Subject: Robot vacuum cleaner for our own dock

Hello,

We are injection moulders. We want to build a complete round robot vacuum cleaner for flats with hard floors and short-pile carpet. Retailers have asked us for 150,000 a year. The factory cost should stay under US$60, without the dock.

It has to get under furniture, so it may be no taller than 90 mm and no wider than 360 mm over its rigid parts. People carry it from room to room with one hand: 3 kg at most. It should reach 2,000 Pa of suction, clean for 100 minutes on a charge and hold 0.6 litre of dust. It must cover a room in orderly lanes, sweep along walls, cross door sills of 10 mm, stay off stairs, touch furniture without marking it, and stop when lifted. Owners should empty it and clear hair from it without tools.

The dock and remote control are already tooled. The dock guides the robot in by infrared beams and charges at 19 V, 0.6 A through two sprung contacts. These need flat metal targets of 16 by 18 mm facing down, 84 mm apart between centres, 52 mm behind the foremost point and 9.3 mm above the floor. The robot must also join the home's Wi-Fi.

It will be sold under IEC 60335-2-2, and the plastic walls round the battery must be rated V-0.

Two limits on our side. Our largest press takes parts up to 360 mm across. Assembly is by hand with preset screwdrivers, and the line can handle six kinds of screw at most. Parts that we do not mould can be bought in.

Please send us a design that we can tool from.

Regards,
Head of product development

# The design

**What 90 mm of height leaves**

The brief pulls two ways: a low body, yet 0.6 litre of dust, a fan for 2,000 Pa and energy for 100 minutes. I start with the height. Orderly lanes need a sense of heading. A laser turret gives the best map, but about 20 mm of turret on an 80 mm body makes 100, over the limit, and it takes a large bite out of US$60. A gyroscope on the main board with encoders on the wheel motors fits a flat top. It maps less well, and I accept that.

The body is 320 mm in diameter with its top at 79 mm. Dust goes to the rear, in a wedge-shaped bin about 250 mm wide that uses nearly the whole height. A bin above the brush would have only some 30 mm between the brush tunnel and the deck, so 0.6 litre would cover 200 cm² and push out the fan and battery.

The brush lies between the wheels, its axis 2.6 mm ahead of theirs. Placed 60 mm ahead, it would rise 5 mm whenever the body pitches by 5 degrees; here it hardly moves. That lets me fix the brush tunnel to the chassis instead of hanging it in a floating head, which saves pieces and cost. The price is a poorer fit to uneven carpet.

**Keeping the tyres on the floor**

I count on 2.4 kg, or 23.5 N. I estimate the centre of mass at 19 mm ahead of the axle. The caster touches the floor 114 mm ahead of the axle, so it carries 23.5 × 19 / 114 = 3.9 N and each wheel 9.8 N. A full bin adds 1.5 N behind and still leaves the caster over 2 N.

On a 10 mm sill the belly can ground. The lowest rigid points are the brush guard's two cross ribs, 2.4 mm above the floor, so the body may rise 7.6 mm. The wheels must follow, and I give them 24 mm of drop. A vertical slide would do it, but its tyre never gets more than the spring's force, less the friction in the guides. So each wheel hangs on a trailing arm, 50 mm long, which is also the gearbox. A spring of 7.2 N acts 30 mm above the pivot and gives 4.3 N at the tyre; at full drop about half of that is left. Forward thrust acts 38 mm below the pivot and pulls the arm down further: at a friction of 0.6 the tyre force grows to about 4.3 × 50 / (50 − 0.6 × 38) = 8 N.

The motor lies on the pivot's axis, so its leads only twist by 30 degrees. Three spur stages, 12:46, 12:46 and 12:48, make 58.8:1. From 3 mN m at 5,000 rpm, at 70 %, the wheel gets 0.12 N m at 85 rpm: 3.6 N per tyre and 0.29 m/s on 66 mm tyres. Brushed motors serve the cost. The gears are acetal against nylon, moulded. In the last stage the tooth load at the motor's limit is 0.5 / 0.0144 = 35 N; over 4.1 mm of face, module 0.6 and a form factor of 0.3 that is 47 MPa. At the rated torque it is 11 MPa. The first figure is near the yield of moist nylon, so stalls must be short, and the driver's 0.7 A limit must come down before release.

A small switch senses the arm only in the last 2.5 mm of its drop, so a sill does not read as a lift.

**Brush, air and dust**

A brush motor in line with the brush would take 38 mm out of the 192 mm between the wheel wells. I put it above the tunnel, with a 4 mm GT2 belt, 14:40, at the right end. The brush turns at 1,400 rpm with 0.04 N m, and a current trip stops the drives when it jams. Its core is 146 mm long. A side brush reaches 22 mm past the rim, to sweep along walls; two 9:46 stages turn it at about 170 rpm. A screw there would call for a tool each time hair has to come off, so two sprung fingers in the brush's hub hold it on the drive. By calculation they let go at about 10 N.

Hair winds round the caster too, where a clip inside the body and a pressed pin would trap it. So the caster turns in an acetal socket that two sprung fingers hold in the chassis. By calculation they let go at about 7 N and the roller's pin leaves the fork at about 11 N, so a tug at the roller brings out the whole caster first.

The impeller is 58 mm across. At 18,000 rpm its rim runs at 55 m/s, and 1.2 × 55² = 3.6 kPa. I count on 0.58 of that, 2,100 Pa sealed. Brushes would wear fast at this speed, so here I pay for a brushless motor. Air passes from the brush through the bin, foam and a pleated filter, along a flat duct to the fan and out through the left grille. Soft foam, 2 mm thick and squeezed by a third, seals both ports. The bin has narrow beads there, so the gaskets push back with only about 5 N, which the latch holds.

Four 18650 cells give 14.4 × 2.6 = 37 Wh. Three would give 28 Wh, or 77 minutes at 22 W.

**Knowing where the floor ends**

Three infrared sensors look down, at the nose and both flanks. They lie about 36 mm ahead of the caster's and the wheels' contact points, which is 0.12 s at full speed. Six more look out through a dark window in the bumper. The bumper moves 3.5 mm, and a light gate trips after 1.3. The other 2.2 mm lasts about 7.5 ms, too short to stop in, so the outward sensors must slow the robot first. A dark upright object that they miss gets a full-speed touch, on the rub band. A receiver board at the nose sees dock and remote, and the Wi-Fi module sits on the main board.

**What the presses and the line ask for**

At 150,000 a year the housings are injection moulded. The chassis is one piece, about 320 mm across, so that it fits the press and sets wheels, brush and bin from one tool. It and the battery door are V-0 PC-ABS; the other large shells are plain PC-ABS. Walls are mostly 1.6 to 2.4 mm, with draft, and with round roots where main walls meet floors. TPE tyres are moulded over ABS hubs. Axles and caster stem are cold headed, the dock's targets stamped from brass and nickel plated, and gaskets and flaps die cut. Motors, cells, belt, bearings, pins and filter are bought.

There are 88 screws but only five kinds: three thread-forming, two metric.

The wheel modules, brush drive, fan and side drive are built apart and lowered into the chassis. Two collars each hold tunnel and fan against their foam until the screws are in. The main board follows, with its plugs round the edge, then the top, screwed from below, then the bumper and its strip. Leads have slack at the arms, and a loop over the battery lets its plug come out through the door. Battery, brush, guard and side brush go in last; like the bin and the caster, they come out in service without opening the body.

**Check against the brief**

- Width: met, 322 mm of 360 over the rub band. Height: met, 79.7 mm of 90 over the buttons.
- Mass: 2.4 kg by estimate, to be weighed.
- Running time: 102 minutes calculated at 22 W on the low fan setting, to be tested. Only 2 % is in hand, on an estimated load; if it falls short, the larger cells below are needed here too. Missed at full suction: 36 W gives 62 minutes, and 100 would take 36 × 100 / 60 = 60 Wh, so four 21700 cells of 5 Ah (14.4 × 5 = 72 Wh), a bay some 6 mm larger each way with its neighbours moved to suit, and some 0.1 kg more. The model still has the 18650 cells in their smaller bay. Before I release the chassis for tooling, please tell me whether you need the 100 minutes there too.
- Suction: 2,100 Pa calculated, to be tested. The 5 % to spare rests on the assumed 0.58; a shortfall calls for a faster fan or a larger impeller.
- Dust: 0.6 litre by estimate, shared between tub and lid; usable filling to be tested.
- Lanes, walls, stairs, lifting and Wi-Fi: provided for, to be tested.
- Short-pile carpet: to be tested. If the fixed brush fits it too poorly, it needs the floating head.
- Furniture: to be tested. A hit on one flank trips only the near lever. The rub band is hard PC-ABS; should it leave marks, it must get a soft facing, which isn't in the model yet.
- Sills of 10 mm: missed at a square edge, by calculation; rounded and ramped ones are to be tested. The low cross ribs will rub. A square edge is level with the caster roller's axle, and to climb it the tyres would need a grip of tan 45.8° = 1.03, against the 0.6 I count on. The caster's lead-in and the tyres must be reworked for it before release.
- No tools: met for emptying the bin, for taking out the main brush, which sits behind two latches, and for the side brush, caster and caster roller, which snap in and pull out by hand. The hold of these three in carrying and on sills is to be tested before release for tooling.
- Dock: the targets are met, at 16 × 18 mm, 84 mm apart, 51.6 mm behind the foremost point and 9.3 mm above the floor; docking, charging at 19 V, 0.6 A and the remote are to be tested.
- V-0 walls: not shown until the grade is chosen; it must hold its rating at 2 mm, the wall over the battery's plug. IEC 60335-2-2: to be tested.
- Press and screws: met, with 322 mm of 360 for the largest part and five kinds of six.
- Cost: not costed; to be added up from suppliers' prices and your moulding and assembly rates before tools are ordered. The flat top, brushed drives and fixed tunnel serve it.

design.py (build123d, millimetres) builds the pieces and their assembly, and ends with product, the parts list, where each made piece names the folder of its shop programs. Its other words: bodies: what moves as one, the first standing still; joins: how the copies of a body hold; joints: a tree, each at 0 in the pose drawn; stops: copies that meet at the end of a range; couples: gears, screws, belts and cables; followers: pushed along until they touch; rolls: how it runs on the floor; springs: their two ends; cables: drawn only; order: each copy with the way it comes from, and how far; show: about six seconds of the product at work; along: threaded on before the wire is fixed; bends: pressed aside as the other moves; limbs: a latch, tab or flap that bends as part of its piece; carries: the load of its use; yearly: how many are made in a year; spec: the ratings, loads, sizes and flows of such a product; drives: what moves each axis. Part 1 of 4:

FILE: design.py
"""Round robot vacuum cleaner. x is the robot's right, y its way forward, z up from the floor."""
from math import acos, atan2, cos, degrees, hypot, pi, radians, sin, sqrt, tan

from build123d import *


def polar(r, bearing):
    """A place in plan; the bearing runs from the nose toward the right."""
    return r * sin(radians(bearing)), r * cos(radians(bearing))


def toward(at, length, angle):
    return at[0] + length * cos(radians(angle)), at[1] + length * sin(radians(angle))


def pairs(*places):
    """Each place on the right, then its twin on the left."""
    return [(side * p[0], *p[1:]) for p in places for side in SIDES]


SIDES, HANDS = (1, -1), ("right", "left")
WALL, LIGHT, THIN, DRAFT = 2.4, 2, 1.6, 0.6
PILOT, CLEAR, BOSS = 2.3, 3.2, 6  # for 2.9 thread-forming screws
SMALL_PILOT, SMALL_CLEAR, SMALL_BOSS = 1.75, 2.4, 4.6  # for 2.2 thread-forming screws
PRESS, SEAT, CRUSH = 0.04, 0.09, 0.03  # interference on a small shaft, round a bush or bearing, and on a flat that crushes
CORNER, SHUT_OFF = 0.5, 3  # radius of a moulding's inside corners, in walls; lean of a window's edge where steel shuts on steel

# Body
BODY_R, SHOULDER_R = 160, 159
BELLY_Z, BELLY_R, RIM_Z, SHOULDER_Z, DECK_Z, TOP_Z = 10, 114, 20, 76, 76.4, 79
FLOOR_Z, UNDER_DECK_Z, SKIRT_Z = BELLY_Z + WALL, DECK_Z - WALL, RIM_Z + WALL
LEDGE_Z = SKIRT_Z + 0.3
PLATE_R, RIDGE_R, NOSE_R, NOSE_TOP_Z, BROW_Z = 149, 154.3, 143, 66, 64
GAP_INNER, GAP_OUTER = (147, -9), (160, -14)  # the slanted end of the rear body at each bumper gap
GRILLE_FROM, GRILLE_PITCH, GRILLE_SPAN, GRILLE_GROUPS = 97, 7.1, 6.3, 4
SLOT_Z, SLOT_PITCH, SLOT_HEIGHT, SLOT_ROWS = 37, 4.6, 2, 6
GAP_COLUMN, BAY_COLUMN, NOSE_COLUMNS = (141, -14.5), (118.5, -83), [*pairs((43.5, 129)), (-114, 74.5)]
COLUMNS, COLUMN_R, COLUMN_Z = pairs(GAP_COLUMN, BAY_COLUMN) + NOSE_COLUMNS, 5.8, 60
LABEL = (-61, 5, 24, 71)
GATE_MARKS = pairs((101, -51))
RIM_SEAM_R, SQUARE_NOTCHES, ROUND_NOTCHES = 157.4, (10, -10, 14, -14, 40, -44, 64, -68), (35, -35, 60, -65)  # the notches' bearings on the nose's rim

# Keys
POWER_Y, POWER_D, DOCK_Y, DOCK_D, LAMP_Y, LAMP_D = 125.5, 20.5, 85.5, 30, 56.5, 2.4
KEYHOLE_R, NECK_W, KEY_TRAVEL = 26.5, 31, 0.3
KEY_PLAY = 0.4  # between a cap's flange and the panel, so that no tolerance holds the switch down
KEY_BOARD_Z, KEY_BOARD_SCREWS = 67.5, [(-6, 66), (6, 108)]

# Bumper
BUMPER_END_Y, BUMPER_TRAVEL, BAND_Z = -4, 3.5, 26.5
WINDOW_Z, WINDOW_HEIGHT, WINDOW_END_Y = 49, 22, 22
STRIP_R, STRIP_Z, POST_R, POST_TOP_Z = 146.8, RIM_Z, 151.3, 32.5
BUMPER_GATE = (158.4, 3)  # radius and bearing under its skirt
STRIP_BEARINGS = [side * a for a in (9, 34, 62, 89) for side in SIDES]
GUIDE_R, GUIDE_PIN, GUIDE_BEARINGS = 150.5, 3, [side * a for a in (18, 48) for side in SIDES]
GUIDE_SPREAD = 40  # the guide pins float in fans that open this far to each side
END_RAIL, END_RAIL_Z = (143.8, 146, -4, 9), 32.9  # the bumper's ends ride on these, 140 behind its front guides, so that a high blow does not cock it
LIP_R, LIP_Z, LIP_PLAY, LIP_NOTCH = 147.5, (74.4, 75.8), 0.8, 5.6  # the floor of the groove in front runs under the top plate; it is notched over each boss
LEAF_T, LEAF_W, LEAF_ROOT, LEAF_LEG, LEAF_ANGLE, LEAF_BEND_R = 0.3, 6, 9, 45, 4.1, 1.5
LEAF_Y, LEAF_SEAT_Z, LEAF_SCREWS = 143, 44.5, pairs((4, 132))
LEVER_AT, LEVER_Z, LEVER_TIP = (84, 107), 34, polar(155.3, 27.5)
LEVER_SPRING_X, LEVER_SEAT_Y, LEVER_SPRING_LENGTH = 62, 97, 11.5
GATE_AT, GATE_EAR, GATE_Z = (54, 107.2), 9.5, 21  # the beam is cut after 1.3 of the bumper's 3.5 mm

# Sensors and contacts
CLIFF_R, CLIFF_BEARINGS, CLIFF_TOP_Z, CLIFF_SCREW_X = 143.4, (0, 78.5, -78.5), 29.5, 13
BEACON_Y, BEACON_Z, BEACON_SCREW_X = 125, 48.5, 17
SENSOR_BEARINGS, SENSOR_Z, SENSOR_DEPTH, SENSOR_EYE_X, SENSOR_KEY = (13.5, 41, 72), 53.5, 6.2, 5.2, (4, 0.8, 2.2)  # infrared pairs behind each half of the window; the last follows walls
PAD_AT, PAD_W, PAD_L, PAD_T, PAD_TAB, PAD_SEAT_Z, PAD_BEND_R = (42, 109.5), 16, 18, 0.46, 5, 9.8, 0.5

# Wheel arms
PIVOT_Y, PIVOT_Z, ARM_X, DROP = 42, 38, 115, 24
WHEEL_STAGES = [(0.5, 12, 46), (0.6, 12, 46), (0.6, 12, 48)]  # module, pinion, wheel
SHIFT = 0.3
GEAR_AT = [sum(m * (a + b) / 2 for m, a, b in WHEEL_STAGES[:k]) for k in (1, 2, 3)]
ARM_LENGTH, ARM_HEEL_R, ARM_WAIST_R, ARM_NOSE_R = GEAR_AT[2], 13.4, 16.6, 17.2
ARM_SEAM, ARM_W, SLEEVE_R, JOURNAL_R, TRUNNION_R = 10, 13.4, 14.8, 13.9, 3.5
ARM_SCREWS = [(21.5, 13.3), (21.5, -13.3), (40.6, 14.7), (40.6, -14.7)]
LUG_LEAN, LUG_HALF, LUG_EYE, SPRING_Z, SPRING_D, SPRING_FRONT_Y, SPRING_REAR_Y = 10, 3.5, 30.5, 68, 7, 43, -28
HOOK_WEB = 2  # what each of the spring's hooks reaches round
WELL = (95.8, 130.7, -42, 57.4)
HOOD_ROOF_Z, HOOD_HUMP_Z, HOOD_SCREWS = 53.4, 69.8, [(119, 64.7), (138, 3), (106, -49.3)]
LIFT_BODY, LIFT_EAR, LIFT_EAR_Z, LIFT_REACH, LIFT_STROKE, LIFT_PRESS = (5.6, 12.5, 5.5), 15.5, (3.5, 4.9), 3.8, 2, 1.4  # the lug presses it in the last 2.5 mm of the drop
LEAD_FORK = (114, 54.6)  # keeps the cliff lead clear of the spring
MOTOR_SCREW_SPAN = 17  # face of the 310 and 370 motor frames
WHEEL_SHAFT_D, ROLLER_SHAFT_D, SHAFT_FLAT = 2, 2.3, 0.5  # D-cut shafts of the 370 and 385 frames

# Wheels
TYRE_R, TYRE_W, TYRE_X, TREAD_DEPTH, TREAD_BLOCKS, HUB_R = 33, 16, 98, 2, 18, 28
AXLE_D, HUB_SEAT_D = 5, 4.5  # the knurl for the hub stays under the bushes' bore
ARM_SLOPE = 90 - degrees(acos((PIVOT_Z - TYRE_R) / ARM_LENGTH))
ARM_SWING = 90 - degrees(acos((PIVOT_Z - TYRE_R + DROP) / ARM_LENGTH)) - ARM_SLOPE
AXLE_Y = PIVOT_Y - ARM_LENGTH * cos(radians(ARM_SLOPE))
SPRING_X = ARM_X + (ARM_SEAM + ARM_W) / 2


def dropped_lug(z, ball=0.0):
    """Where the rear face of the arm's lug, or the centre of a ball on it, lies with the wheel right down."""
    lean = radians(ARM_SWING - LUG_LEAN)
    return PIVOT_Y - (z - PIVOT_Z) * tan(lean) - (LUG_HALF + ball) / cos(lean)


HOOD_TOP_Z = HOOD_ROOF_Z + LIGHT
PLUNGER_Z = HOOD_TOP_Z + LIFT_BODY[2] / 2
LIFT_AT = (SPRING_X, dropped_lug(PLUNGER_Z, 1) + 1 + LIFT_PRESS - LIFT_REACH)  # the middle of the switch's front face

# Caster
CASTER_Y, CASTER_CUP_R, CASTER_R, CASTER_W, CASTER_TRAIL = 112, 23, 10, 15, 6
CASTER_ROOF_Z, CASTER_BOSS_Z, STEM_D, STEM_Z = 29, 39, 4, 22.4
SOCKET_R, SOCKET_FLANGE, SOCKET_FINGER, SOCKET_RIM_Z = 3.74, (7, 1.4), (4.4, 5.5, 2), 37  # flange: radius and thickness; fingers: inner and outer face, half their width; they hook over the chassis at the rim

# Roller and guard
ROLLER_Y, ROLLER_Z, BRUSH_R, CORE_R, CORE_HALF = -5, 20, 19.9, 10, 73  # bristles are cut 0.7 longer and bend on the floor; drawn as far as the floor
TUFT_PITCH, TUFT_HALF, TUFT_D, TUFT_SWEEP, TUFT_RIDGE_R, FLAP_FROM = 4, 72, 2, 70, 12.6, 33
TUNNEL_R, TUNNEL_LEFT, TUNNEL_RIGHT, THROAT_HALF, THROAT_Z = 21, -80.5, 79, 50, (22, 38)
TUNNEL_FEET, TUNNEL_FRONT_SCREW = [(-75, 22.5), (5, 22.5), *pairs((72, -39.5))], (87, 17.5)
BELT_PITCH, BELT_LENGTH, PULLEY_TEETH, BELT_Z, BELT_W = 2, 134, (14, 40), 7.2, 4  # GT2 on fixed centres, with six teeth in mesh
BELT_FREE, PULLEY_STEP = BELT_LENGTH - BELT_PITCH * sum(PULLEY_TEETH) / 2, BELT_PITCH * (PULLEY_TEETH[1] - PULLEY_TEETH[0]) / (2 * pi)
BELT_SPAN = (BELT_FREE + sqrt(BELT_FREE**2 - 8 * PULLEY_STEP**2)) / 4
ROLLER_MOTOR_AT, ROLLER_SCREW_SPAN = toward((0, 0), BELT_SPAN, 99), 16  # from the roller's axis; face of the 385 motor frame
CASE_R, CASE_DEPTH, CASE_SCREWS, COVER_SCREWS = 15.8, 12.6, pairs((19.5, 18)), [(-25, 34), (13, 34)]
GUARD = (-92.5, 78.7, -45, 19)
GUARD_Z, MOUTH_HALF, MOUTH_X, CROSS_RIB_X, LATCH_X, TONGUE_X = 7.8, 17.8, 75, 30, 52.5, 55
TONGUE_REACH, GUARD_SWING = 2.5, 10  # the tongues are hooked in with the guard tilted this far
SCRAPER_SCREWS = [(x, -31.5) for x in (-70.5, -23.5, 23.5, 70.5)]

# Side brush
SIDE_AT, MOUND_Z, SIDE_CUP_R, SIDE_CUP_Z, SIDE_ARMS, SIDE_ARM_R, SIDE_BRUSH_R, SIDE_DROOP = (97, 74.5), 8.5, 11, 14, 3, 26, 60, 15
SIDE_STAGE, SIDE_Z, SIDE_SEAM = (0.5, 9, 46), 17.5, 10
SIDE_SPAN = SIDE_STAGE[0] * (SIDE_STAGE[1] + SIDE_STAGE[2]) / 2
SIDE_MOTOR_ANGLE = 12.5 * 360 / SIDE_STAGE[2]
SIDE_IDLER = (-SIDE_SPAN, 0)
SIDE_MOTOR = toward(SIDE_IDLER, SIDE_SPAN, SIDE_MOTOR_ANGLE)
SIDE_EARS = [(2, 17), (-25, -13)]

# Fan
FAN_AT, FAN_Z, FAN_SEAM_Z, FAN_WALL, IMPELLER_R, BLADES, EYE_R = (-27, 38), 44, 55.8, 1.8, 29, 9, 14
FAN_EARS, FAN_SCREW_SPAN, DUCT_HALF, DUCT_TOP_Z = [(-58, 75), (16.5, FAN_AT[1]), (-140, -40.5)], 19, 45, 72.3
OUTLET_HALF, OUTLET_Z, FAN_SHAFT_D = 42, (59, 67.5), 3
JACKET_R, JACKET_Z, BLEED_ANGLES, IMPELLER_GAPS = 16.8, 28.6, (90, 160), (1, 0.8)  # the motor's cooling jacket; the impeller's room below and above
COLLAR_D, COLLAR_H, COLLAR_PLAY = 4.2, 0.9, 0.2  # collars on two bosses each hold tunnel and fan against their gaskets until they are screwed down

# Bin
BIN_FRONT_Y, BIN_CORNER_X, BIN_SPLAY, BIN_SEAM_Z, BIN_TOP_Z = -54.2, 64.6, 36, 43, 70.5
ARCH_Z = BIN_TOP_Z + 0.8  # the top shell's opening for the bin
GRIP_HALF, GRIP_Z, LATCH_Y, LATCH_TRAVEL, BIN_GATE_Y = 15, (33.5, 66.5), -150, 3.5, -102.5
HOOK_Y, HOOK_LEAN = LATCH_Y + 6.35, 18  # the back of the latch's hook leans with the lid's swing, so that the lid's slot can guide it closely
SLOT_PLAY, KEEPER_PLAY, BIN_PLAY = 0.2, 0.05, 0.2  # behind the hook, in the slot and at the keeper; how far the gaskets push the latched bin back
RAIL_X, RAIL_HALF, RAIL_Z, RAIL_TIP_Y, RAIL_NOSE, RAIL_PLAY = 88, 4, (22, 32), -113, (9, 4, 2.5), 0.7  # its nose: length, lead-in in height and to each side
GUIDE_CORNER_R = 0.5  # in the bin's pockets for rails and latch, within their play
HINGE_AT, HINGE_X, HINGE_R, HINGE_PIN = (BIN_FRONT_Y + 2.7, BIN_SEAM_Z), (54.5, 59.5, 64.5), 2.5, (2, 10)  # the lid's knuckles lie inboard of the tub's
BARB_Z, FILTER, FILTER_Z, FILTER_H = 34, (-52, 52, -108, -58), BIN_SEAM_Z + 0.05, 13
CLIP_Y, CLIP_HALF, CLIP_Z, CLIP_BARB = -82, 5, BIN_SEAM_Z - 11, 0.75  # the lid's two clips for the filter
BAY_WALL = (BIN_FRONT_Y + 2, BIN_FRONT_Y + 4.7)  # its rear and front face at the belly
GASKET_T, SQUEEZED, BEAD = 2, 0.68, (0.9, 2.1)  # very soft microcellular PU, 10 kPa at a third; the bin's narrow beads lie this far round its ports and take 5 N
FILTER_SEAT_Z = FILTER_Z + FILTER_H + SQUEEZED * GASKET_T
PORT_SEATS = [(sum(z) / 2 - BELLY_Z + 1) * tan(radians(0.55)) for z in (THROAT_Z, OUTLET_Z)]  # the wall's draft at each port
THROAT_END_Y, DUCT_END_Y = (BAY_WALL[1] - lean + SQUEEZED * GASKET_T for lean in PORT_SEATS)
INLET_BEAD_Y, OUTLET_BEAD_Y = (BAY_WALL[0] + lean - SQUEEZED * GASKET_T + BIN_PLAY for lean in PORT_SEATS)

# Battery and main board
BATTERY_BAY, DOOR_SCREW, DOOR_TONGUES = (24, 64, 23, 95), (19, 59), (37, 81)
BATTERY, BAY_ROOF_Z = (37, 68, 37), 50.8  # four 18650 cells
BATTERY_AT = ((BATTERY_BAY[0] + BATTERY_BAY[1]) / 2, (BATTERY_BAY[2] + BATTERY_BAY[3]) / 2)
PACK_PLUG, PACK_PLUG_AT = (24.8, 9.9, 6.9), (44, DOOR_TONGUES[0], FLOOR_Z + BATTERY[2])  # Micro-Fit 3.0, mated, in a niche over the pack
NICHE_TOP_Z = PACK_PLUG_AT[2] + PACK_PLUG[2] + 0.3
BOARD, BOARD_Z, BOARD_T, BOARD_CORNER = (-71, 71, 58, 120.5), 61, 1.6, 8
BOARD_SCREWS = [*pairs((56, 89), (19, 106)), (33, 73)]
PLUGS = {  # each socket's mouth on the main board's edge, the way it faces, and its JST series
    "fan": (15, BOARD[2], -90, "PH"), "roller": (29, BOARD[2], -90, "PH"), "battery": (46, BOARD[2], -90, "VH"), "side brush": (BOARD[1], 104, 0, "PH"),
    "front cliff": (-19, BOARD[3], 90, "SH"), "beacon": (0, BOARD[3], 90, "SH"), "keys": (20, BOARD[3], 90, "SH"),
    **{f"{hand} {name}": (side * BOARD[1], y, 90 - 90 * side, series) for hand, side in zip(HANDS, SIDES) for name, y, series in (("wheel", 72, "PH"), ("lift", 85, "SH"), ("cliff", 93, "SH"))},
    **{f"{hand} {name}": (side * x, BOARD[3], 90, series) for hand, side in zip(HANDS, SIDES) for name, x, series in (("sensors", 10, "SH"), ("gate", 30, "SH"), ("pad", 54, "PH"))},
}
KEY_PLUG_Y, BEACON_PLUG, CLIFF_PLUG = 128, (0, 126.5), (-6.2, -1.7)  # on the small boards


# ---------------------------------------------------------------- sketches
def oblong(x0, x1, y0, y1, r=0):
    with BuildSketch() as s:
        with Locations(((x0 + x1) / 2, (y0 + y1) / 2)):
            RectangleRounded(abs(x1 - x0), abs(y1 - y0), r) if r else Rectangle(abs(x1 - x0), abs(y1 - y0))
    return s.sketch


def discs(r, *places):
    with BuildSketch() as s:
        with Locations(*(places or [(0, 0)])):
            Circle(r)
    return s.sketch


def outline(*points):
    turning = sum(a[0] * b[1] - a[1] * b[0] for a, b in zip(points, points[1:] + points[:1]))
    with BuildSketch() as s:
        Polygon(*(points if turning > 0 else points[::-1]), align=None)
    return s.sketch


def link(a, ra, b, rb=None):
    """Two circles and their common tangents."""
    rb = rb or ra
    way, lean = degrees(atan2(b[1] - a[1], b[0] - a[0])), degrees(acos((ra - rb) / hypot(b[0] - a[0], b[1] - a[1])))
    with BuildSketch() as s:
        with BuildLine():
            heel = ThreePointArc(toward(a, ra, way + lean), toward(a, ra, way + 180), toward(a, ra, way - lean))
            nose = ThreePointArc(toward(b, rb, way - lean), toward(b, rb, way), toward(b, rb, way + lean))
            Line(heel @ 1, nose @ 0)
            Line(nose @ 1, heel @ 0)
        make_face()
    return s.sketch


def sector(first, last, r=260):
    return outline((0, 0), *(polar(r, first + (last - first) * k / 4) for k in range(5)))


def both(sketch):
    """A sketch on the right and its mirror image on the left."""
    with BuildSketch() as s:
        add(sketch)
        mirror(about=Plane.YZ)
    return s.sketch


def grown(sketch, by):
    with BuildSketch() as s:
        add(sketch)
        offset(amount=by, kind=Kind.INTERSECTION)
    return s.sketch


def gear_teeth(module, teeth, shift, backlash=0.0, phase=0.0):
    """Involute spur teeth, 20 degrees; with phase 0 a tooth lies on +x, with 0.5 a gap."""
    pitch_r, angle = module * teeth / 2, radians(20)
    base, root, tip = pitch_r * cos(angle), pitch_r + module * (shift - 1.25), pitch_r + module * (shift + 1)
    at_pitch = (module * (pi / 2 + 2 * shift * tan(angle)) - backlash) / (2 * pitch_r) + tan(angle) - angle
    half = lambda r: degrees(at_pitch - tan(acos(min(base / r, 1))) + acos(min(base / r, 1)))
    foot = max(base, root)
    spot = lambda r, flank: toward((0, 0), r, flank * half(r))
    with BuildSketch() as tooth:
        with BuildLine():
            for flank in SIDES:
                ThreePointArc(spot(foot, flank), spot((foot + tip) / 2, flank), spot(tip, flank))
            Line(spot(tip, -1), spot(tip, 1))
            Polyline(spot(foot, -1), spot(root - module / 2, -1), spot(root - module / 2, 1), spot(foot, 1))
        make_face()
    with BuildSketch() as s:
        Circle(root)
        with PolarLocations(0, teeth, 360 * phase / teeth):
            add(tooth.sketch)
    return s.sketch


# ---------------------------------------------------------------- features
def prism(sketch, z0, z1, taper=DRAFT, on=Plane.XY):
    """The sketch lies at z0 and is extruded to z1; its sides lean in on the way, or out if the taper is negative."""
    way, solids = on.z_dir * (1 if z1 > z0 else -1), []
    for face in sketch.faces():
        with BuildPart() as p:
            extrude(on.offset(z0) * face, amount=abs(z1 - z0), dir=way)
            if taper:
                draft([f for f in p.faces() if abs(f.normal_at().dot(way)) < 0.5], Plane(on.offset(z0).origin, z_dir=way), taper)
        solids += p.solids()
    return Part(solids)


def lathed(*profile):
    """A profile of (radius, height), revolved about z."""
    with BuildPart() as p:
        revolve(Plane.XZ * outline(*profile), axis=Axis.Z)
    return p.part


def pad(sketch, z0, z1, taper=DRAFT, on=Plane.XY):
    add(prism(sketch, z0, z1, taper, on))


def pocket(sketch, z0, z1, taper=DRAFT, on=Plane.XY):
    add(prism(sketch, z0, z1, taper, on), mode=Mode.SUBTRACT)


def turn(*profile, mode=Mode.ADD):
    add(lathed(*profile), mode=mode)


def bosses(places, d, root, tip):
    """Drafted round posts, d across at their tips."""
    pad(discs(d / 2, *places), tip, root, -DRAFT)


def holes(places, d, z0, z1, on=Plane.XY):
    pocket(discs(d / 2, *places), z0, z1, 0, on)


def pilots(places, d, mouth, floor, taper=DRAFT):
    """Blind holes with a lead-in, d across at half their depth."""
    way, lean = 1 if floor > mouth else -1, abs(floor - mouth) / 2 * tan(radians(taper))
    with Locations(*places):
        turn((0, mouth), (d / 2 + lean + 0.3, mouth), (d / 2 + lean, mouth + way * 0.4), (d / 2 - lean, floor), (0, floor), mode=Mode.SUBTRACT)


def pin_seats(places, d, mouth, floor, on=Plane.XY):
    """Holes for pressed pins: only three flats are tight, and they crush without stretching the boss."""
    way = 1 if floor > mouth else -1
    with BuildSketch() as seat:
        Circle(d / 2 + 0.02)
        RegularPolygon(d / 2 - CRUSH, 3, major_radius=False, mode=Mode.INTERSECT)
    with Locations(*(on * Pos(*at) for at in places)):
        pocket(seat.sketch, mouth, floor, 0)
        turn((0, mouth), (d / 2 + 0.3, mouth), (d / 2 - 0.1, mouth + way * 0.5), (0, mouth + way * 0.5), mode=Mode.SUBTRACT)


def edges_at(shape, z):
    """The edges that lie level at a height."""
    return shape.edges().filter_by(lambda edge: all(abs(at.Z - z) < 0.001 for at in edge.positions((0, 0.3, 1))))


def rounded(solid, z, r):
    """The solid with its edges at one height rounded; as a core, it leaves round inside corners."""
    with BuildPart() as p:
        add(solid)
        fillet(edges_at(p, z), r)
    return p.part


def rounded_core(solid, mouth, r):
    """A core with all its outside edges rounded, but for those at its mouth."""
    with BuildPart() as p:
        add(solid)
        fillet([edge for edge in (p.edges() - edges_at(p, mouth)).sort_by(SortBy.LENGTH) if not edge.is_interior], r)
    return p.part


def hollow(core):
    add(core, mode=Mode.SUBTRACT)


def mirrored(part, about=Plane.YZ):
    with BuildPart() as p:
        add(part)
        mirror(about=about, mode=Mode.REPLACE)
    return p.part


ALONG_X = Plane.YZ  # sketch (y, z), extruded along +x
ALONG_Y = Plane((0, 0, 0), x_dir=(-1, 0, 0), z_dir=(0, 1, 0))  # sketch (-x, z), extruded along +y


# ---------------------------------------------------------------- shared outlines of the body
def belly(r):
    """Height of the underside at a radius."""
    return BELLY_Z + max(r - BELLY_R, 0) * (RIM_Z - BELLY_Z) / (BODY_R - BELLY_R)


def skin(z):
    """Radius of the side wall at a height."""
    return BODY_R - (z - RIM_Z) * (BODY_R - SHOULDER_R) / (SHOULDER_Z - RIM_Z)


def side_mound(lift=0.0):
    """The swelling of the underside round the side brush, raised by lift."""
    foot = toward(SIDE_AT, -25, degrees(atan2(SIDE_AT[1], SIDE_AT[0])))
    with BuildPart() as p:
        loft([Plane.XY.offset(MOUND_Z + lift) * discs(SIDE_CUP_R + WALL + 0.5, SIDE_AT), Plane.XY.offset(MOUND_Z + 8 + lift) * discs(45, foot)], ruled=True)
    return p.part


def above_belly(lift=0.0, mound=True):
    """All that lies above the underside, raised by lift."""
    with BuildPart() as p:
        turn((0, BELLY_Z + lift), (BELLY_R, BELLY_Z + lift), (170, belly(170) + lift), (170, 90), (0, 90))
        if mound:
            add(side_mound(lift))
    return p.part


def bin_bay(gap=0.0):
    """The wedge that the bin fills, with a gap all round."""
    corner = (BIN_CORNER_X + gap * tan(radians(BIN_SPLAY / 2)), BIN_FRONT_Y + gap)
    far = toward(corner, 200, -BIN_SPLAY)
    return outline(corner, far, (far[0], -260), (-far[0], -260), (-far[0], far[1]), (-corner[0], corner[1]))


def behind_gaps(back=0.0):
    """All that lies behind the two bumper gaps."""
    way = degrees(atan2(GAP_OUTER[1] - GAP_INNER[1], GAP_OUTER[0] - GAP_INNER[0]))
    inner = toward((GAP_INNER[0], GAP_INNER[1] - back), -8, way)
    outer = toward(inner, 70, way)
    return outline(inner, outer, (outer[0], -250), (-outer[0], -250), (-outer[0], outer[1]), (-inner[0], inner[1]))


def at_cliffs(sketch):
    """A sketch at each of the three cliff sensors; its y points outward."""
    with BuildSketch() as s:
        with Locations(*(Pos(*polar(CLIFF_R, a)) * Rot(0, 0, -a) for a in CLIFF_BEARINGS)):
            add(sketch)
    return s.sketch


def well_plan(out=0.0):
    return oblong(WELL[0] - out, WELL[1] + out, WELL[2] - out, WELL[3] + out, 1 + out) & discs(NOSE_R - 2.4 + out)


def hood_lugs(r):
    """A lug from each of the hood's screws to the wall of the well."""
    return Sketch() + [link(at, r, toward(at, 7, way)) for at, way in zip(HOOD_SCREWS, (-90, 180, 90))]


def door_tab(r):
    return link((DOOR_SCREW[0], DOOR_SCREW[1]), r, (BATTERY_BAY[0] + 6, DOOR_SCREW[1]))


def tongue_windows(out=0.0):
    """Two windows in the wall of the battery bay, whose sills hold the door's tongues."""
    return Sketch() + [oblong(BATTERY_BAY[1] - 2.5 - out, BATTERY_BAY[1] + 3 + out, y - 4.3 - out, y + 4.3 + out) for y in DOOR_TONGUES]


def pad_seats(margin):
    return both(oblong(PAD_AT[0] - PAD_W / 2 - margin, PAD_AT[0] + PAD_W / 2 + margin, PAD_AT[1] - PAD_L / 2 - margin, PAD_AT[1] + PAD_L / 2 + margin, 2 + margin))


def inlet(out=0.0):
    return oblong(-THROAT_HALF - out, THROAT_HALF + out, THROAT_Z[0] - out, THROAT_Z[1] + out, 2 + out)


def outlet(out=0.0):
    return oblong(-OUTLET_HALF - out, OUTLET_HALF + out, OUTLET_Z[0] - out, OUTLET_Z[1] + out, 2 + out)


def bay_windows():
    """The two ports, and room for the knuckles of the bin's hinge."""
    return inlet() + outlet() + both(oblong(HINGE_X[0] - 0.9, HINGE_X[2] + 1, BIN_SEAM_Z - 6, BIN_SEAM_Z + 6))


def rail_plan(inset=0.0):
    length, _, narrowing = RAIL_NOSE
    half = RAIL_HALF - inset
    edge = [(half, -55), (half, RAIL_TIP_Y + length), (half - narrowing + 0.9 * inset, RAIL_TIP_Y + 2.6 * inset)]
    return both(outline(*((RAIL_X + x, y) for x, y in edge), *((RAIL_X - x, y) for x, y in edge[::-1])))


def bin_rails(inset=0.0):
    """Two prongs that carry the bin and guide it home; their tops have the draft of its pockets."""
    length, drop, _ = RAIL_NOSE
    top, shoulder = RAIL_Z[1] - inset, RAIL_TIP_Y + length
    side = outline((-55, 0), (-55, top + (-55 - shoulder) * tan(radians(DRAFT))), (shoulder, top), (RAIL_TIP_Y, top - drop), (RAIL_TIP_Y, 0))
    return prism(rail_plan(inset) & bin_bay(2.8 - 1.25 * inset), RAIL_Z[0], BIN_SEAM_Z) & prism(side, -BODY_R, BODY_R, 0, ALONG_X)


def rim_notches(out=0.0):
    with BuildSketch() as s:
        with Locations(*(Rot(0, 0, -a) for a in SQUARE_NOTCHES)):
            add(oblong(-2.8 - out, 2.8 + out, NOSE_R - 3.3 - out, NOSE_R + 1))
        with Locations(*(polar(NOSE_R + 0.5, a) for a in ROUND_NOTCHES)):
            Circle(3.6 + out)
    return s.sketch


def cap_room(out=0.0):
    """Room for the roller's cap to slide left, so that the peg leaves its pulley."""
    return oblong(CAP_ROOM_X - 0.3 - out, TUNNEL_LEFT + 3, ROLLER_Y - CAP_HALF - 0.3 - out, ROLLER_Y + CAP_HALF + 0.3 + out)


def pack_niche(out=0.0):
    """Room for the battery's plug, and for its wires at both ends."""
    x, y, half = *PACK_PLUG_AT[:2], PACK_PLUG[0] / 2 + 0.3 + out
    return oblong(x - half, x + half, y - PACK_PLUG[1] / 2 - 0.3 - out, y + PACK_PLUG[1] / 2 + 0.3 + out) + oblong(BATTERY_BAY[0] + 1 - out, BATTERY_BAY[1] - 4 + out, y - 3 - out, y + 3 + out)


def guide_window(at):
    """A fan with its point forward: the leaf centres the pin in it, and a hit from any side moves the pin without wedging."""
    r, point = GUIDE_PIN / 2 + 0.12, (at[0], at[1] - 0.1)
    corners = [point, *(toward(point, BUMPER_TRAVEL - 0.2, a - 90) for a in (-GUIDE_SPREAD, 0, GUIDE_SPREAD))]
    with BuildSketch() as s:
        add(outline(*corners))
        offset(amount=r)
    return s.sketch


def side_places(places):
    return [(SIDE_AT[0] + x, SIDE_AT[1] + y) for x, y in places]


CLIFF_SCREWS = [toward(polar(CLIFF_R, a), side * CLIFF_SCREW_X, -a) for a in CLIFF_BEARINGS for side in SIDES]
GUIDES = [polar(GUIDE_R, a) for a in GUIDE_BEARINGS]
STRIP_SCREWS = [polar(POST_R, a) for a in STRIP_BEARINGS]
BEACON_SCREWS = pairs((BEACON_SCREW_X, BEACON_Y))
GATE_SCREWS = pairs((GATE_AT[0] + GATE_EAR, GATE_AT[1]))
CASTER_AT, FOOT_Z = (0, CASTER_Y), ROLLER_Z
TUNNEL_COLLARS, FAN_COLLARS, NOTCH_TOP_Z = TUNNEL_FEET[::2], FAN_EARS[::2], RIM_Z + 1
EAR_TOP_Z, DOOR_SEAT_Z, FAN_POST_Z, SIDE_POST_Z = LEDGE_Z + LIGHT, BELLY_Z + 3.4, FAN_SEAM_Z - FAN_WALL, SIDE_Z + SIDE_SEAM - LIGHT


# ---------------------------------------------------------------- chassis
ROOT_R, COLUMN_ROOT_R, CREASE_R = 1, 0.8, 20  # where the main walls join the floor and the columns, and where the floor's inside turns from flat to cone


def column_roots(shape, places):
    """The upright inside corners where screw columns join a wall."""
    upright = [edge for edge in shape.edges() if edge.bounding_box().size.Z > COLUMN_Z / 2]
    return [edge for edge in upright for x, y in places if COLUMN_R < (edge.center() - (x, y, edge.center().Z)).length < 1.5 * COLUMN_R]


def chassis_tray():
    """The floor, flat and then a cone up to the rim, with the wheel wells, the wall of the bin bay, the battery bay and the caster cup on round roots."""
    root, over_floor = BELLY_Z - 1, rounded(above_belly(WALL, mound=False), FLOOR_Z, CREASE_R)
    with BuildPart() as walls:
        pad(both(well_plan(1.9)), PIVOT_Z, root, -DRAFT)
        pad((bin_bay(BAY_WALL[1] - BIN_FRONT_Y) - bin_bay(BAY_WALL[0] - BIN_FRONT_Y)) & discs(156.5), root, UNDER_DECK_Z - 0.4, 0.55)
        pad(grown(oblong(*BATTERY_BAY, 1.5), WALL), root, BAY_ROOF_Z + WALL)
        pad(discs(CASTER_CUP_R + WALL, CASTER_AT), root, CASTER_ROOF_Z + WALL, 1)
        add(above_belly(1, mound=False), mode=Mode.INTERSECT)
    with BuildPart() as p:
        add((above_belly(mound=False) - over_floor) & prism(discs(BODY_R + 5), 0, 30, 0))
        add(walls.part)
        fillet(p.edges(Select.NEW).sort_by_distance((*BATTERY_AT, 0)), ROOT_R)
        add(side_mound() - above_belly(1, mound=False))
        hollow(side_mound(WALL) & prism(discs(30, SIDE_AT) - well_plan(3.5), 0, 30, 0))
        hollow(prism(both(well_plan()), PIVOT_Z, root) & (over_floor + side_mound(WALL)))
        add(prism((discs(NOSE_R - 0.2) + (discs(BODY_R) & behind_gaps())) - bin_bay(0.7), 0, TOP_Z, 0), mode=Mode.INTERSECT)
    return p.part

def make_chassis():
    root = BELLY_Z - 1
    toe, heel = ((r, belly(r) + WALL - sunk) for r, sunk in ((NOSE_R - 4, 0.15), (NOSE_R - 2.3, 0)))
    with BuildPart() as p:
        # nose wall, with its screw columns, the gap for the beacon board and the notches for the bump levers
        with BuildSketch(Plane.XZ) as nose:
            add(outline((toe[0], root), (NOSE_R - 0.15, root), (NOSE_R, LEDGE_Z + 0.7), (NOSE_R - 0.45, NOSE_TOP_Z), (NOSE_R - 1.82, NOSE_TOP_Z), heel, toe))
            fillet(nose.vertices().sort_by_distance(heel)[0], ROOT_R)
        revolve(axis=Axis.Z)
        pad(Sketch() + [link((x, y), COLUMN_R, toward((x, y), 7, degrees(atan2(y, x)))) for x, y in NOSE_COLUMNS] & discs(NOSE_R - 1.2), root, COLUMN_Z)
        fillet(column_roots(p, NOSE_COLUMNS), COLUMN_ROOT_R)
        pocket(oblong(-170, 170, -170, GAP_INNER[1] - 3), root - 1, 80, -DRAFT)
        pocket(both(sector(64.5, 110) - discs(100)), EAR_TOP_Z, 80, -DRAFT)
        pocket(oblong(-20, 20, 130, 150), CLIFF_TOP_Z - 3, 80, -DRAFT)
        pocket(both(sector(29.5, 37.5) - discs(100)), LEVER_Z - 3, 80, -DRAFT)
        # the bin's rails, and the walls behind the rim's notches
        add(bin_rails() - bin_rails(1.8))  # each has a buttress down to the floor
        add(prism(rail_plan() & bin_bay(2.8), RAIL_Z[0], root, -SHUT_OFF) - prism(bin_bay(0.7), root, RAIL_Z[0] + 1))
        pad(rim_notches(THIN) & discs(NOSE_R - 1), NOTCH_TOP_Z + THIN, root, -DRAFT)
        # the battery's niche and the seat of its door, side-brush cup, screw columns
        pad(pack_niche(LIGHT), BAY_ROOF_Z + WALL, NICHE_TOP_Z + LIGHT)
        pad(door_tab(7.5), root, DOOR_SEAT_Z + WALL)
        pad(discs(SIDE_CUP_R + LIGHT, SIDE_AT), root, SIDE_CUP_Z + LIGHT, 1)
        pad(discs(COLUMN_R, *pairs(GAP_COLUMN)), root, COLUMN_Z)
        pad(both(link(BAY_COLUMN, COLUMN_R, toward(BAY_COLUMN, 7, -90 - BIN_SPLAY))) - bin_bay(3.2), root, COLUMN_Z)
        pad(at_cliffs(link((-CLIFF_SCREW_X, 0), 4.4, (CLIFF_SCREW_X, 0))), CLIFF_TOP_Z, root, -DRAFT)
        # bosses
        bosses(pairs(*HOOD_SCREWS), BOSS - 0.2, root, PIVOT_Z)
        pad(both(hood_lugs(0.6) - well_plan(0.9)), PIVOT_Z - 2, root, -DRAFT)
        bosses(TUNNEL_FEET, BOSS, root, FOOT_Z)
        bosses([TUNNEL_FRONT_SCREW], 10, root, FLOOR_Z + 3)
        bosses(FAN_EARS[::2], BOSS - 0.2, root, FAN_POST_Z)
        pad(link(FAN_EARS[1], BOSS / 2 - 0.1, (BATTERY_BAY[0], FAN_EARS[1][1]), 1), FAN_POST_Z, root, -DRAFT)
        bosses(side_places(SIDE_EARS), BOSS - 0.2, root, SIDE_POST_Z)
        pad(discs(COLLAR_D / 2, *TUNNEL_COLLARS), FOOT_Z, FOOT_Z + COLLAR_H, 5)
        pad(discs(COLLAR_D / 2, *FAN_COLLARS), FAN_POST_Z, FAN_POST_Z + COLLAR_H, 5)
        bosses(GATE_SCREWS, SMALL_BOSS, root, GATE_Z)
        with Locations(*pairs((GATE_AT[0] + 2, GATE_AT[1]))):  # a fork keeps each light gate square to its flag
            pad(oblong(-0.7, 0.7, -4, 4), GATE_Z + 2.5, root, -DRAFT)
            pocket(oblong(-2, 2, -2.58, 2.58), GATE_Z, GATE_Z + 3, 0)
        bosses([DOOR_SCREW], SMALL_BOSS + 0.4, root, DOOR_SEAT_Z + 7)
        bosses(BOARD_SCREWS, SMALL_BOSS, root, BOARD_Z)
        bosses(BEACON_SCREWS, SMALL_BOSS, CASTER_ROOF_Z, BEACON_Z)
        bosses(LEAF_SCREWS, SMALL_BOSS, CASTER_ROOF_Z, LEAF_SEAT_Z)
        bosses([CASTER_AT], 15, CASTER_ROOF_Z, SOCKET_RIM_Z)
        bosses(pairs(LEVER_AT), 5.6, root, LEVER_Z - 2.1)
        pad(discs(2.22, *pairs(LEVER_AT)), LEVER_Z - 2.1, LEVER_Z + 2.2)
        pad(both(oblong(LEVER_SPRING_X - 3.8, LEVER_SPRING_X + 3.8, LEVER_SEAT_Y - 1.5, LEVER_SEAT_Y + 3.5) - oblong(LEVER_SPRING_X - 2.3, LEVER_SPRING_X + 2.3, LEVER_SEAT_Y, LEVER_SEAT_Y + 5)), LEVER_Z + 3, root, -DRAFT)
        # stiffening ribs
        pad(both(oblong(130, 152, -33, -31.5)) + oblong(-94.5, 22, 60.5, 62) + oblong(-80.7, -79.2, 61, 114) + oblong(-0.75, 0.75, 21, 88) + oblong(-100, -11, 91.5, 93), root, RIM_Z + 1)
        add(above_belly(1), mode=Mode.INTERSECT)
        add(chassis_tray())
        fillet(column_roots(p, pairs(BAY_COLUMN)), COLUMN_ROOT_R)
        add(prism(pad_seats(3.8), RIM_Z, PAD_SEAT_Z + 1.5, 2) - above_belly(WALL / 2))
        pad(pad_seats(3), PAD_SEAT_Z + 1.5, PAD_SEAT_Z + PAD_GRIP, 0)
        pad(pad_seats(0.3), PAD_SEAT_Z, PAD_SEAT_Z + 1.5, 0)
        pocket(pad_seats(1), PAD_SEAT_Z + PAD_GRIP, RIM_Z, -2)
        # ears that carry and guide the bumper, and a shade over the front cliff sensor
        pad((Sketch() + [link(polar(NOSE_R - 1, a), 8, polar(GUIDE_R - 2, a), 7.5) for a in GUIDE_BEARINGS] - discs(NOSE_R - 1)) & discs(GUIDE_R + 3.3), LEDGE_Z, EAR_TOP_Z, 0)
        pad(oblong(-15.5, 15.5, CLIFF_R, CLIFF_R + 9.4, 1), LEDGE_Z, EAR_TOP_Z, 0)
        for at in GUIDES:
            pocket(guide_window(at), RIM_Z, EAR_TOP_Z + 1, 0)
        pad(both(oblong(NOSE_R - 1.5, *END_RAIL[1:])), LEDGE_Z, EAR_TOP_Z, 0)
        lead_in = outline((END_RAIL[2], RIM_Z), (END_RAIL[2], END_RAIL_Z), (END_RAIL[3] - 3, END_RAIL_Z), (END_RAIL[3], END_RAIL_Z - 1.5), (END_RAIL[3], RIM_Z))
        add(prism(both(oblong(*END_RAIL)), EAR_TOP_Z, END_RAIL_Z + 1) & prism(lead_in, -BODY_R, BODY_R, 0, ALONG_X))
        # hollows that open downward
        hollow(rounded(prism(oblong(*BATTERY_BAY, 1.5), root, BAY_ROOF_Z), BAY_ROOF_Z, ROOT_R))
        pocket(pack_niche(), BAY_ROOF_Z - ROOT_R, NICHE_TOP_Z)
        with Locations(BATTERY_AT):  # ribs that centre the pack
            pad(oblong(-21, 21, -12, -10.4) + oblong(-21, 21, 10.4, 12) + oblong(-0.8, 0.8, -37, 37) - oblong(-BATTERY[0] / 2 - 0.1, BATTERY[0] / 2 + 0.1, -BATTERY[1] / 2 - 0.1, BATTERY[1] / 2 + 0.1), BAY_ROOF_Z + 0.5, FLOOR_Z + 4, 0.52)
        pocket(link((DOOR_SCREW[0] - 1.5, DOOR_SCREW[1]), 4.9, (BATTERY_BAY[0] + 6, DOOR_SCREW[1])), root, DOOR_SEAT_Z)
        pocket(tongue_windows(), FLOOR_Z, NICHE_TOP_Z + WALL, -SHUT_OFF)
        hollow(rounded(prism(discs(CASTER_CUP_R, CASTER_AT), root, CASTER_ROOF_Z, 1), CASTER_ROOF_Z, ROOT_R))
        pocket(discs(SIDE_CUP_R, SIDE_AT), MOUND_Z - 1, SIDE_CUP_Z, 2)
        pocket(discs(4, *COLUMNS), root, COLUMN_Z - WALL)
        pocket(discs(3.1, TUNNEL_FRONT_SCREW), root, FLOOR_Z + 1)
        pocket(oblong(*LABEL, 3) - outline((LABEL[0] - 1, LABEL[2] + 7), (LABEL[0] - 1, LABEL[2] - 1), (LABEL[0] + 7, LABEL[2] - 1)), root, BELLY_Z + 0.4, 0)
        pocket(both(oblong(LATCH_X - 9.5, LATCH_X + 9.5, GUARD[2] - 5.8, GUARD[2] + 3, 1.5)), root, BELLY_Z + 1.2, 0)  # room for a finger behind each of the guard's latches
        pocket(rim_notches(), root, NOTCH_TOP_Z)
        add(prism((discs(RIM_SEAM_R + 0.3) - discs(RIM_SEAM_R - 0.3)) & behind_gaps(), root, RIM_Z + 1, 0) - above_belly(0.5, mound=False), mode=Mode.SUBTRACT)
        pocket(discs(2, *GATE_MARKS), root, BELLY_Z + 0.5, 0)
        pocket(pad_seats(2.3) - pad_seats(0.3), root, PAD_SEAT_Z + 1.7, 0)
        pocket(at_cliffs(oblong(-13.5, 13.5, -3.2, 8, 1.5)), root, LEDGE_Z, 1)
        pocket(at_cliffs(oblong(-19, 19, -2, 8)) - discs(NOSE_R + 0.1), root, LEDGE_Z, 1)
        # openings for wheels, roller, guard latches, lenses and tabs
        pocket(both(oblong(WELL[0] + 0.5, ARM_X + 1, -39.5, 35.5) + oblong(ARM_X - 0.5, WELL[1] - 0.4, -22.5, 36)), root, RIM_Z, 0)
        for side in SIDES:  # a bevel for the dropped arm
            pocket(outline((35, 13.6), (41, 18.9), (35, 18.9)), side * (ARM_X - 0.5), side * (WELL[1] - 0.4), 0, ALONG_X)
        # the floor closes under the tunnel's walls; the guard's four bosses enter it and take a blow from ahead
        front = ROLLER_Y + TUNNEL_R
        pocket(oblong(TUNNEL_LEFT, TUNNEL_RIGHT - 0.1, ROLLER_Y - TUNNEL_R, front) + cap_room() + oblong(70, WELL[0] - 2.4, ROLLER_Y - 14, ROLLER_Y + 14.3), root, FLOOR_Z + 2 * ROOT_R, 0)
        pocket(both(oblong(LATCH_X - 9.5, LATCH_X + 9.5, GUARD[2] - 0.1, GUARD[2] + 8.7)) + discs(SMALL_BOSS / 2 + 0.3, *SCRAPER_SCREWS), root, FLOOR_Z + 1, 0)
        for side in SIDES:  # a ramp under each of the guard's tongues
            pocket(outline((front - 1, FLOOR_Z - 0.85), (front + TONGUE_REACH, FLOOR_Z), (front - 1, FLOOR_Z)), side * (TONGUE_X - 5.3), side * (TONGUE_X + 5.3), 0, ALONG_X)
        pocket(at_cliffs(both(oblong(0.7, 9.2, -3, 3, 1))), LEDGE_Z - 1, EAR_TOP_Z, 0)  # a black rib parts emitter and receiver
        pocket(at_cliffs(both(oblong(0.65, 10.3, -3.1, 3.1, 1))), EAR_TOP_Z, CLIFF_TOP_Z + 1, -DRAFT)
        for side in SIDES:
            x = PAD_AT[0] + side * (PAD_W / 2 - 0.2)
            pocket(both(oblong(x - 0.65, x + 0.65, PAD_AT[1] - PAD_TAB / 2 - 0.15, PAD_AT[1] + PAD_TAB / 2 + 0.15)), root, RIM_Z, 0)
            pocket(discs(JOURNAL_R + 0.13, (PIVOT_Y, PIVOT_Z)), side * 92, side * 98, 0, ALONG_X)
            pocket(discs(TRUNNION_R + 0.13, (PIVOT_Y, PIVOT_Z)), side * 129, side * 134, 0, ALONG_X)
        pocket(bay_windows(), BIN_FRONT_Y, BIN_FRONT_Y + 6, 0, ALONG_Y)
        # holes
        holes([SIDE_AT], 10.4, root, RIM_Z)
        _, reach, half = SOCKET_FINGER  # the caster's socket snaps in from below
        pocket(discs(SOCKET_FLANGE[0] + 0.1, CASTER_AT), CASTER_ROOF_Z - 1, CASTER_ROOF_Z + SOCKET_FLANGE[1], 0)
        pocket(discs(SOCKET_R + 0.06, CASTER_AT) + oblong(-reach - 0.05, reach + 0.05, CASTER_Y - half - 0.1, CASTER_Y + half + 0.1), CASTER_ROOF_Z - 1, SOCKET_RIM_Z + 1, 0)
        holes(COLUMNS, CLEAR, COLUMN_Z - 3, COLUMN_Z + 1)
        holes([TUNNEL_FRONT_SCREW], CLEAR, root, RIM_Z)
        pilots(pairs(*HOOD_SCREWS), PILOT, PIVOT_Z, PIVOT_Z - 12)
        for places, collars, top, floor in ((TUNNEL_FEET, TUNNEL_COLLARS, FOOT_Z, BELLY_Z + 1), (FAN_EARS, FAN_COLLARS, FAN_POST_Z, FAN_POST_Z - 12)):
            for at in places:
                pilots([at], PILOT, top + COLLAR_H * (at in collars), floor)
        pilots(side_places(SIDE_EARS), PILOT, SIDE_POST_Z, SIDE_POST_Z - 8)
        for places, top in ((GATE_SCREWS, GATE_Z), (BOARD_SCREWS, BOARD_Z), (BEACON_SCREWS, BEACON_Z), (LEAF_SCREWS, LEAF_SEAT_Z)):
            pilots(places, SMALL_PILOT, top, top - 7.2)
        pilots(pairs(LEVER_AT), SMALL_PILOT, LEVER_Z + 2.2, LEVER_Z - 6)
        pilots(CLIFF_SCREWS, SMALL_PILOT, CLIFF_TOP_Z, LEDGE_Z + 0.6)
        pilots([DOOR_SCREW], SMALL_PILOT, DOOR_SEAT_Z, DOOR_SEAT_Z + 6)
    return p.part


# ---------------------------------------------------------------- top
def keyhole(gap=0.0):
    return discs(KEYHOLE_R + gap, (0, DOCK_Y)) + oblong(-NECK_W / 2 - gap, NECK_W / 2 + gap, DOCK_Y, PLATE_R + 5)


def grille():
    """The slots of one side, drawn in y and z."""
    with BuildSketch() as s:
        for group in range(GRILLE_GROUPS):
            front, rear = (polar(BODY_R, GRILLE_FROM + group * GRILLE_PITCH + a)[1] for a in (0, GRILLE_SPAN))
            with Locations(*(((front + rear) / 2, SLOT_Z + row * SLOT_PITCH) for row in range(SLOT_ROWS))):
                SlotOverall(front - rear, SLOT_HEIGHT)
    return s.sketch


def shell_body(inset=0.0, top=DECK_Z):
    """The top shell before it is hollowed: the round deck in front, the full diameter behind the gaps."""
    foot = SKIRT_Z - (inset > 0)
    with BuildPart() as p:
        turn((0, foot), (skin(foot) - inset, foot), (skin(min(top, SHOULDER_Z)) - inset, min(top, SHOULDER_Z)), *([(RIDGE_R + 0.8, TOP_Z), (RIDGE_R, TOP_Z), (RIDGE_R - 0.5, top), (0, top)] if top == DECK_Z else [(0, top)]))
        add(prism(behind_gaps(inset * 1.07), SKIRT_Z - 2, TOP_Z + 1, 0.55), mode=Mode.INTERSECT)
        pad(discs(PLATE_R - inset + (DECK_Z - top) * tan(radians(DRAFT))), top, foot, -DRAFT)
    return p.part


def hook_back(z, play=0.0):
    """A point of the leaning face on which the bin's latch holds, in y and height."""
    return HOOK_Y - play + (z - BIN_TOP_Z) * tan(radians(HOOK_LEAN)), z


def make_top_shell():
    foot, arch = SKIRT_Z, ARCH_Z
    with BuildPart() as p:
        add(shell_body())
        add(shell_body(WALL, UNDER_DECK_Z), mode=Mode.SUBTRACT)
        fillet(edges_at(p, UNDER_DECK_Z).sort_by(Axis.Y)[0], CORNER * WALL)
        # a step in the deck's front edge, for the bumper's lip
        riser, ledge = LIP_R - BUMPER_TRAVEL - 0.4, LIP_Z[0] - LIP_PLAY
        add(prism((discs(PLATE_R - 1) - discs(riser - LIGHT)) & oblong(-170, 170, GAP_COLUMN[1], 170), UNDER_DECK_Z, ledge - LIGHT, 1))
        pocket((discs(BODY_R) - discs(riser)) & oblong(-170, 170, GAP_INNER[1], 170), DECK_Z, ledge, 0)
        pocket(bin_bay(0.9), foot - 1, arch, 0.55)
        pocket(sector(-84, 84), foot - 1, BROW_Z)
        pocket(oblong(-152, 152, GAP_INNER[1] - 0.8, 30), foot - 1, 40)
        for side in SIDES:
            pocket(grille(), side * 120, side * 165, 0, ALONG_X)
        # screw bosses, key board bosses, the latch's keeper and the ribs over the bin
        bosses(COLUMNS, BOSS, UNDER_DECK_Z, COLUMN_Z)
        bosses(KEY_BOARD_SCREWS, SMALL_BOSS, UNDER_DECK_Z, KEY_BOARD_Z + BOARD_T)
        pad(outline((HOOK_Y - 1.1, UNDER_DECK_Z), (HOOK_Y - 1, arch), hook_back(arch, KEEPER_PLAY), hook_back(UNDER_DECK_Z, KEEPER_PLAY)), -9, 9, 0, ALONG_X)
        pad(both(oblong(29.4, 30.6, -150, -58) + oblong(74.4, 75.6, -134, -66)), UNDER_DECK_Z, arch, 1)
        pad(oblong(-98, 98, -88.6, -87.4) + oblong(-66, 66, -122.6, -121.4), UNDER_DECK_Z, arch, 1)
        pilots(COLUMNS, PILOT, COLUMN_Z, UNDER_DECK_Z)
        pilots(KEY_BOARD_SCREWS, SMALL_PILOT, KEY_BOARD_Z + BOARD_T, DECK_Z - 1)
        # room for the keys, the light pipe and the top plate's pegs
        holes([(0, POWER_Y)], POWER_D + 3, UNDER_DECK_Z - 1, TOP_Z)
        holes([(0, DOCK_Y)], DOCK_D + 3, UNDER_DECK_Z - 1, TOP_Z)
        holes([(0, LAMP_Y)], LAMP_D + 2.8, UNDER_DECK_Z - 1, TOP_Z)
        holes(PANEL_PEGS, PEG_HOLE, UNDER_DECK_Z - 1, TOP_Z)
        for x, y in PLATE_PEGS:  # slots that point at the dock key, so that plate and shell may shrink unequally
            way = degrees(atan2(y - DOCK_Y, x))
            pocket(link(toward((x, y), -PEG_SLIP, way), PEG_HOLE / 2, toward((x, y), PEG_SLIP, way)), UNDER_DECK_Z - 1, TOP_Z, 0)
    return p.part


PLATE_PEGS, PANEL_PEGS = pairs((100, 85), (60, -110)), pairs((21, DOCK_Y))
PEG_HOLE, PEG_SLIP = 3.2, 0.6


def make_top_plate():
    with BuildPart() as p:
        turn((0, DECK_Z), (PLATE_R, DECK_Z), (PLATE_R - 0.05, TOP_Z - 0.5), (PLATE_R - 0.55, TOP_Z), (0, TOP_Z))
        pocket(keyhole(0.15), DECK_Z - 1, TOP_Z + 1, 0)
        holes([(0, LAMP_Y)], LAMP_D + 0.1, DECK_Z - 1, TOP_Z + 1)
        pad(discs(1.5, *PLATE_PEGS), DECK_Z, UNDER_DECK_Z, 3)
    return p.part


def make_keyhole_panel():
    with BuildPart() as p:
        pad(keyhole() & discs(PLATE_R), DECK_Z, TOP_Z + 0.2, 2)
        holes([(0, POWER_Y)], POWER_D + 0.5, DECK_Z - 1, TOP_Z + 1)
        holes([(0, DOCK_Y)], DOCK_D + 0.5, DECK_Z - 1, TOP_Z + 1)
        pad(discs(1.5, *PANEL_PEGS), DECK_Z, UNDER_DECK_Z, 3)
    return p.part


def key_cap(d):
    """A hollow cap with a flange under the panel, and a socket for the switch's square stem; z = 0 is the panel's underside."""
    r, top = d / 2, TOP_Z - DECK_Z + 0.7
    with BuildPart() as p:
        turn((0, top), (r - 0.5, top), (r - 0.05, top - 0.45), (r, -KEY_PLAY), (r + 1.2, -KEY_PLAY), (r + 1.2, -KEY_PLAY - 1.2), (r - 1.3, -KEY_PLAY - 1.2), (r - 1.4, top - THIN), (0, top - THIN))
        pocket(oblong(r + 0.5, d, -r, r), -KEY_PLAY, -KEY_PLAY - 1.2, 0)  # a flat on the flange keeps the gate's stub off the shell
        pad(discs(2.6), top - THIN, -1.8, 1)
        pocket(oblong(-1.18, 1.18, -1.18, 1.18), -2, 0, 0)
        pocket(discs(1), 0, top - THIN + 0.3, 1)
    return p.part


def make_power_button():
    return key_cap(POWER_D)


def make_dock_button():
    return key_cap(DOCK_D)


def make_light_pipe():
    with BuildPart() as p:
        turn((0, TOP_Z - DECK_Z), (LAMP_D / 2 - 0.03, TOP_Z - DECK_Z), (LAMP_D / 2, 0), (LAMP_D / 2 + 0.8, 0), (LAMP_D / 2 + 0.8, -1.2), (LAMP_D / 2, -1.2), (LAMP_D / 2 - 0.1, -5.6), (0, -5.6))
    return p.part


# ---------------------------------------------------------------- bumper
def ridge_inside(z):
    """Radius of the inner edge of the bumper's crown and ribs."""
    return RIDGE_R - (TOP_Z - z) * tan(radians(0.55))


def inside_wall():
    return lathed((0, RIM_Z), (skin(RIM_Z) - WALL, RIM_Z), (SHOULDER_R - WALL, SHOULDER_Z), (0, SHOULDER_Z))


def lip_notches(land=0.0):
    """The room over the bumper's bosses, up through its lip."""
    plan = Sketch() + [Rot(0, 0, -a) * oblong(-LIP_NOTCH / 2, LIP_NOTCH / 2, NOSE_R, BODY_R) for a in STRIP_BEARINGS + GUIDE_BEARINGS]
    foot = POST_TOP_Z - 0.2
    return prism(plan, foot, TOP_Z, 0) & lathed((0, foot), (ridge_inside(foot) + land, foot), (RIDGE_R + land, TOP_Z), (0, TOP_Z))


def window_blank(gap):
    """The window's place in the bumper's wall and outside it; round at both ends."""
    r = WINDOW_HEIGHT / 2 - gap
    with BuildPart() as p:
        pad(link((WINDOW_END_Y + WINDOW_HEIGHT / 2, WINDOW_Z), r, (200, WINDOW_Z)), -170, 170, 0, ALONG_X)
        add(inside_wall(), mode=Mode.SUBTRACT)
    return p.part


def make_bumper():
    band, rib_top = skin(BAND_Z) + 1.2, DECK_Z + 0.2
    with BuildPart() as p:
        turn((skin(SKIRT_Z) - WALL, SKIRT_Z), (skin(BAND_Z) - 0.1, SKIRT_Z), (skin(BAND_Z), BAND_Z), (SHOULDER_R, SHOULDER_Z), (RIDGE_R + 0.8, TOP_Z), (RIDGE_R, TOP_Z),
             (ridge_inside(LIP_Z[1]), LIP_Z[1]), (LIP_R, LIP_Z[1]), (LIP_R, LIP_Z[0]), (skin(LIP_Z[0]) - WALL, LIP_Z[0]))
        add(lip_notches(), mode=Mode.SUBTRACT)
        # rub band
        add(lathed((BODY_R - 1, BAND_Z - 3.2), (band - 0.3, BAND_Z - 2), (band, BAND_Z), (band - 0.3, BAND_Z + 2), (BODY_R - 1, BAND_Z + 3.2)) & prism(oblong(-170, 170, BUMPER_END_Y + 6, 170), RIM_Z, 40, 0))
        pocket(oblong(-170, 170, -170, BUMPER_END_Y), TOP_Z + 1, RIM_Z - 1, -0.55)
        # ribs up to the crown, each with a screw boss or a sliding foot
        room = lathed((ridge_inside(RIM_Z), RIM_Z), (skin(RIM_Z) - 1, RIM_Z), (SHOULDER_R - 1, SHOULDER_Z), (ridge_inside(rib_top + 0.5), rib_top + 0.5))
        for bearings, foot, r in ((STRIP_BEARINGS, SKIRT_Z, POST_R), (GUIDE_BEARINGS, EAR_TOP_Z + 0.1, GUIDE_R)):
            with Locations(*(Rot(0, 0, -a) for a in bearings)):
                add(prism(oblong(-1.15, 1.15, 150, 162), rib_top + 1, foot, 0.55) & room)
                pad(link((0, r), 2.65, (0, RIDGE_R - 1), 0.75) if r < POST_R - 1 else discs(2.65, (0, r)) + oblong(-0.7, 0.7, r, RIDGE_R), POST_TOP_Z, foot, 0.55)
        with Locations(*(Rot(0, 0, -a) for a in STRIP_BEARINGS[-2:])):  # shoes on the end rails
            pad(discs(2.65, (0, POST_R)) + oblong(-0.7, 0.7, POST_R, RIDGE_R), POST_TOP_Z, END_RAIL_Z + 0.1 + WALL, 0)
            pad(oblong(-2.5, 2.5, END_RAIL[0] - 0.4, POST_R), END_RAIL_Z + 0.1, END_RAIL_Z + 0.1 + WALL, 0)
        add(window_blank(0), mode=Mode.SUBTRACT)
        pilots(STRIP_SCREWS, SMALL_PILOT, SKIRT_Z, POST_TOP_Z - 1.4)
        pilots(GUIDES, GUIDE_PIN + 0.1, EAR_TOP_Z + 0.1, POST_TOP_Z - 1.4)
    return p.part


WINDOW_INSIDE_R = skin(SENSOR_Z) - WALL
SENSOR = Location(Plane((0, WINDOW_INSIDE_R - SENSOR_DEPTH, SENSOR_Z), x_dir=(1, 0, 0), z_dir=(0, -1, 0)))  # a sensor at the nose: z points inward from its board's underside


def make_sensor_window():
    width, height, foot = SENSOR_KEY
    with BuildPart() as p:
        add(window_blank(0.12))
        turn((0, RIM_Z), (BODY_R, RIM_Z), (SHOULDER_R, SHOULDER_Z), (0, SHOULDER_Z), mode=Mode.INTERSECT)
        with Locations(*(Rot(0, 0, -side * a) for a in SENSOR_BEARINGS for side in SIDES)):  # a key for each sensor's holder
            pad(oblong(-width / 2, width / 2, WINDOW_INSIDE_R - height, WINDOW_INSIDE_R + 1), WINDOW_Z + WINDOW_HEIGHT / 2 - 0.12, SENSOR_Z + foot, 1)
    return p.part
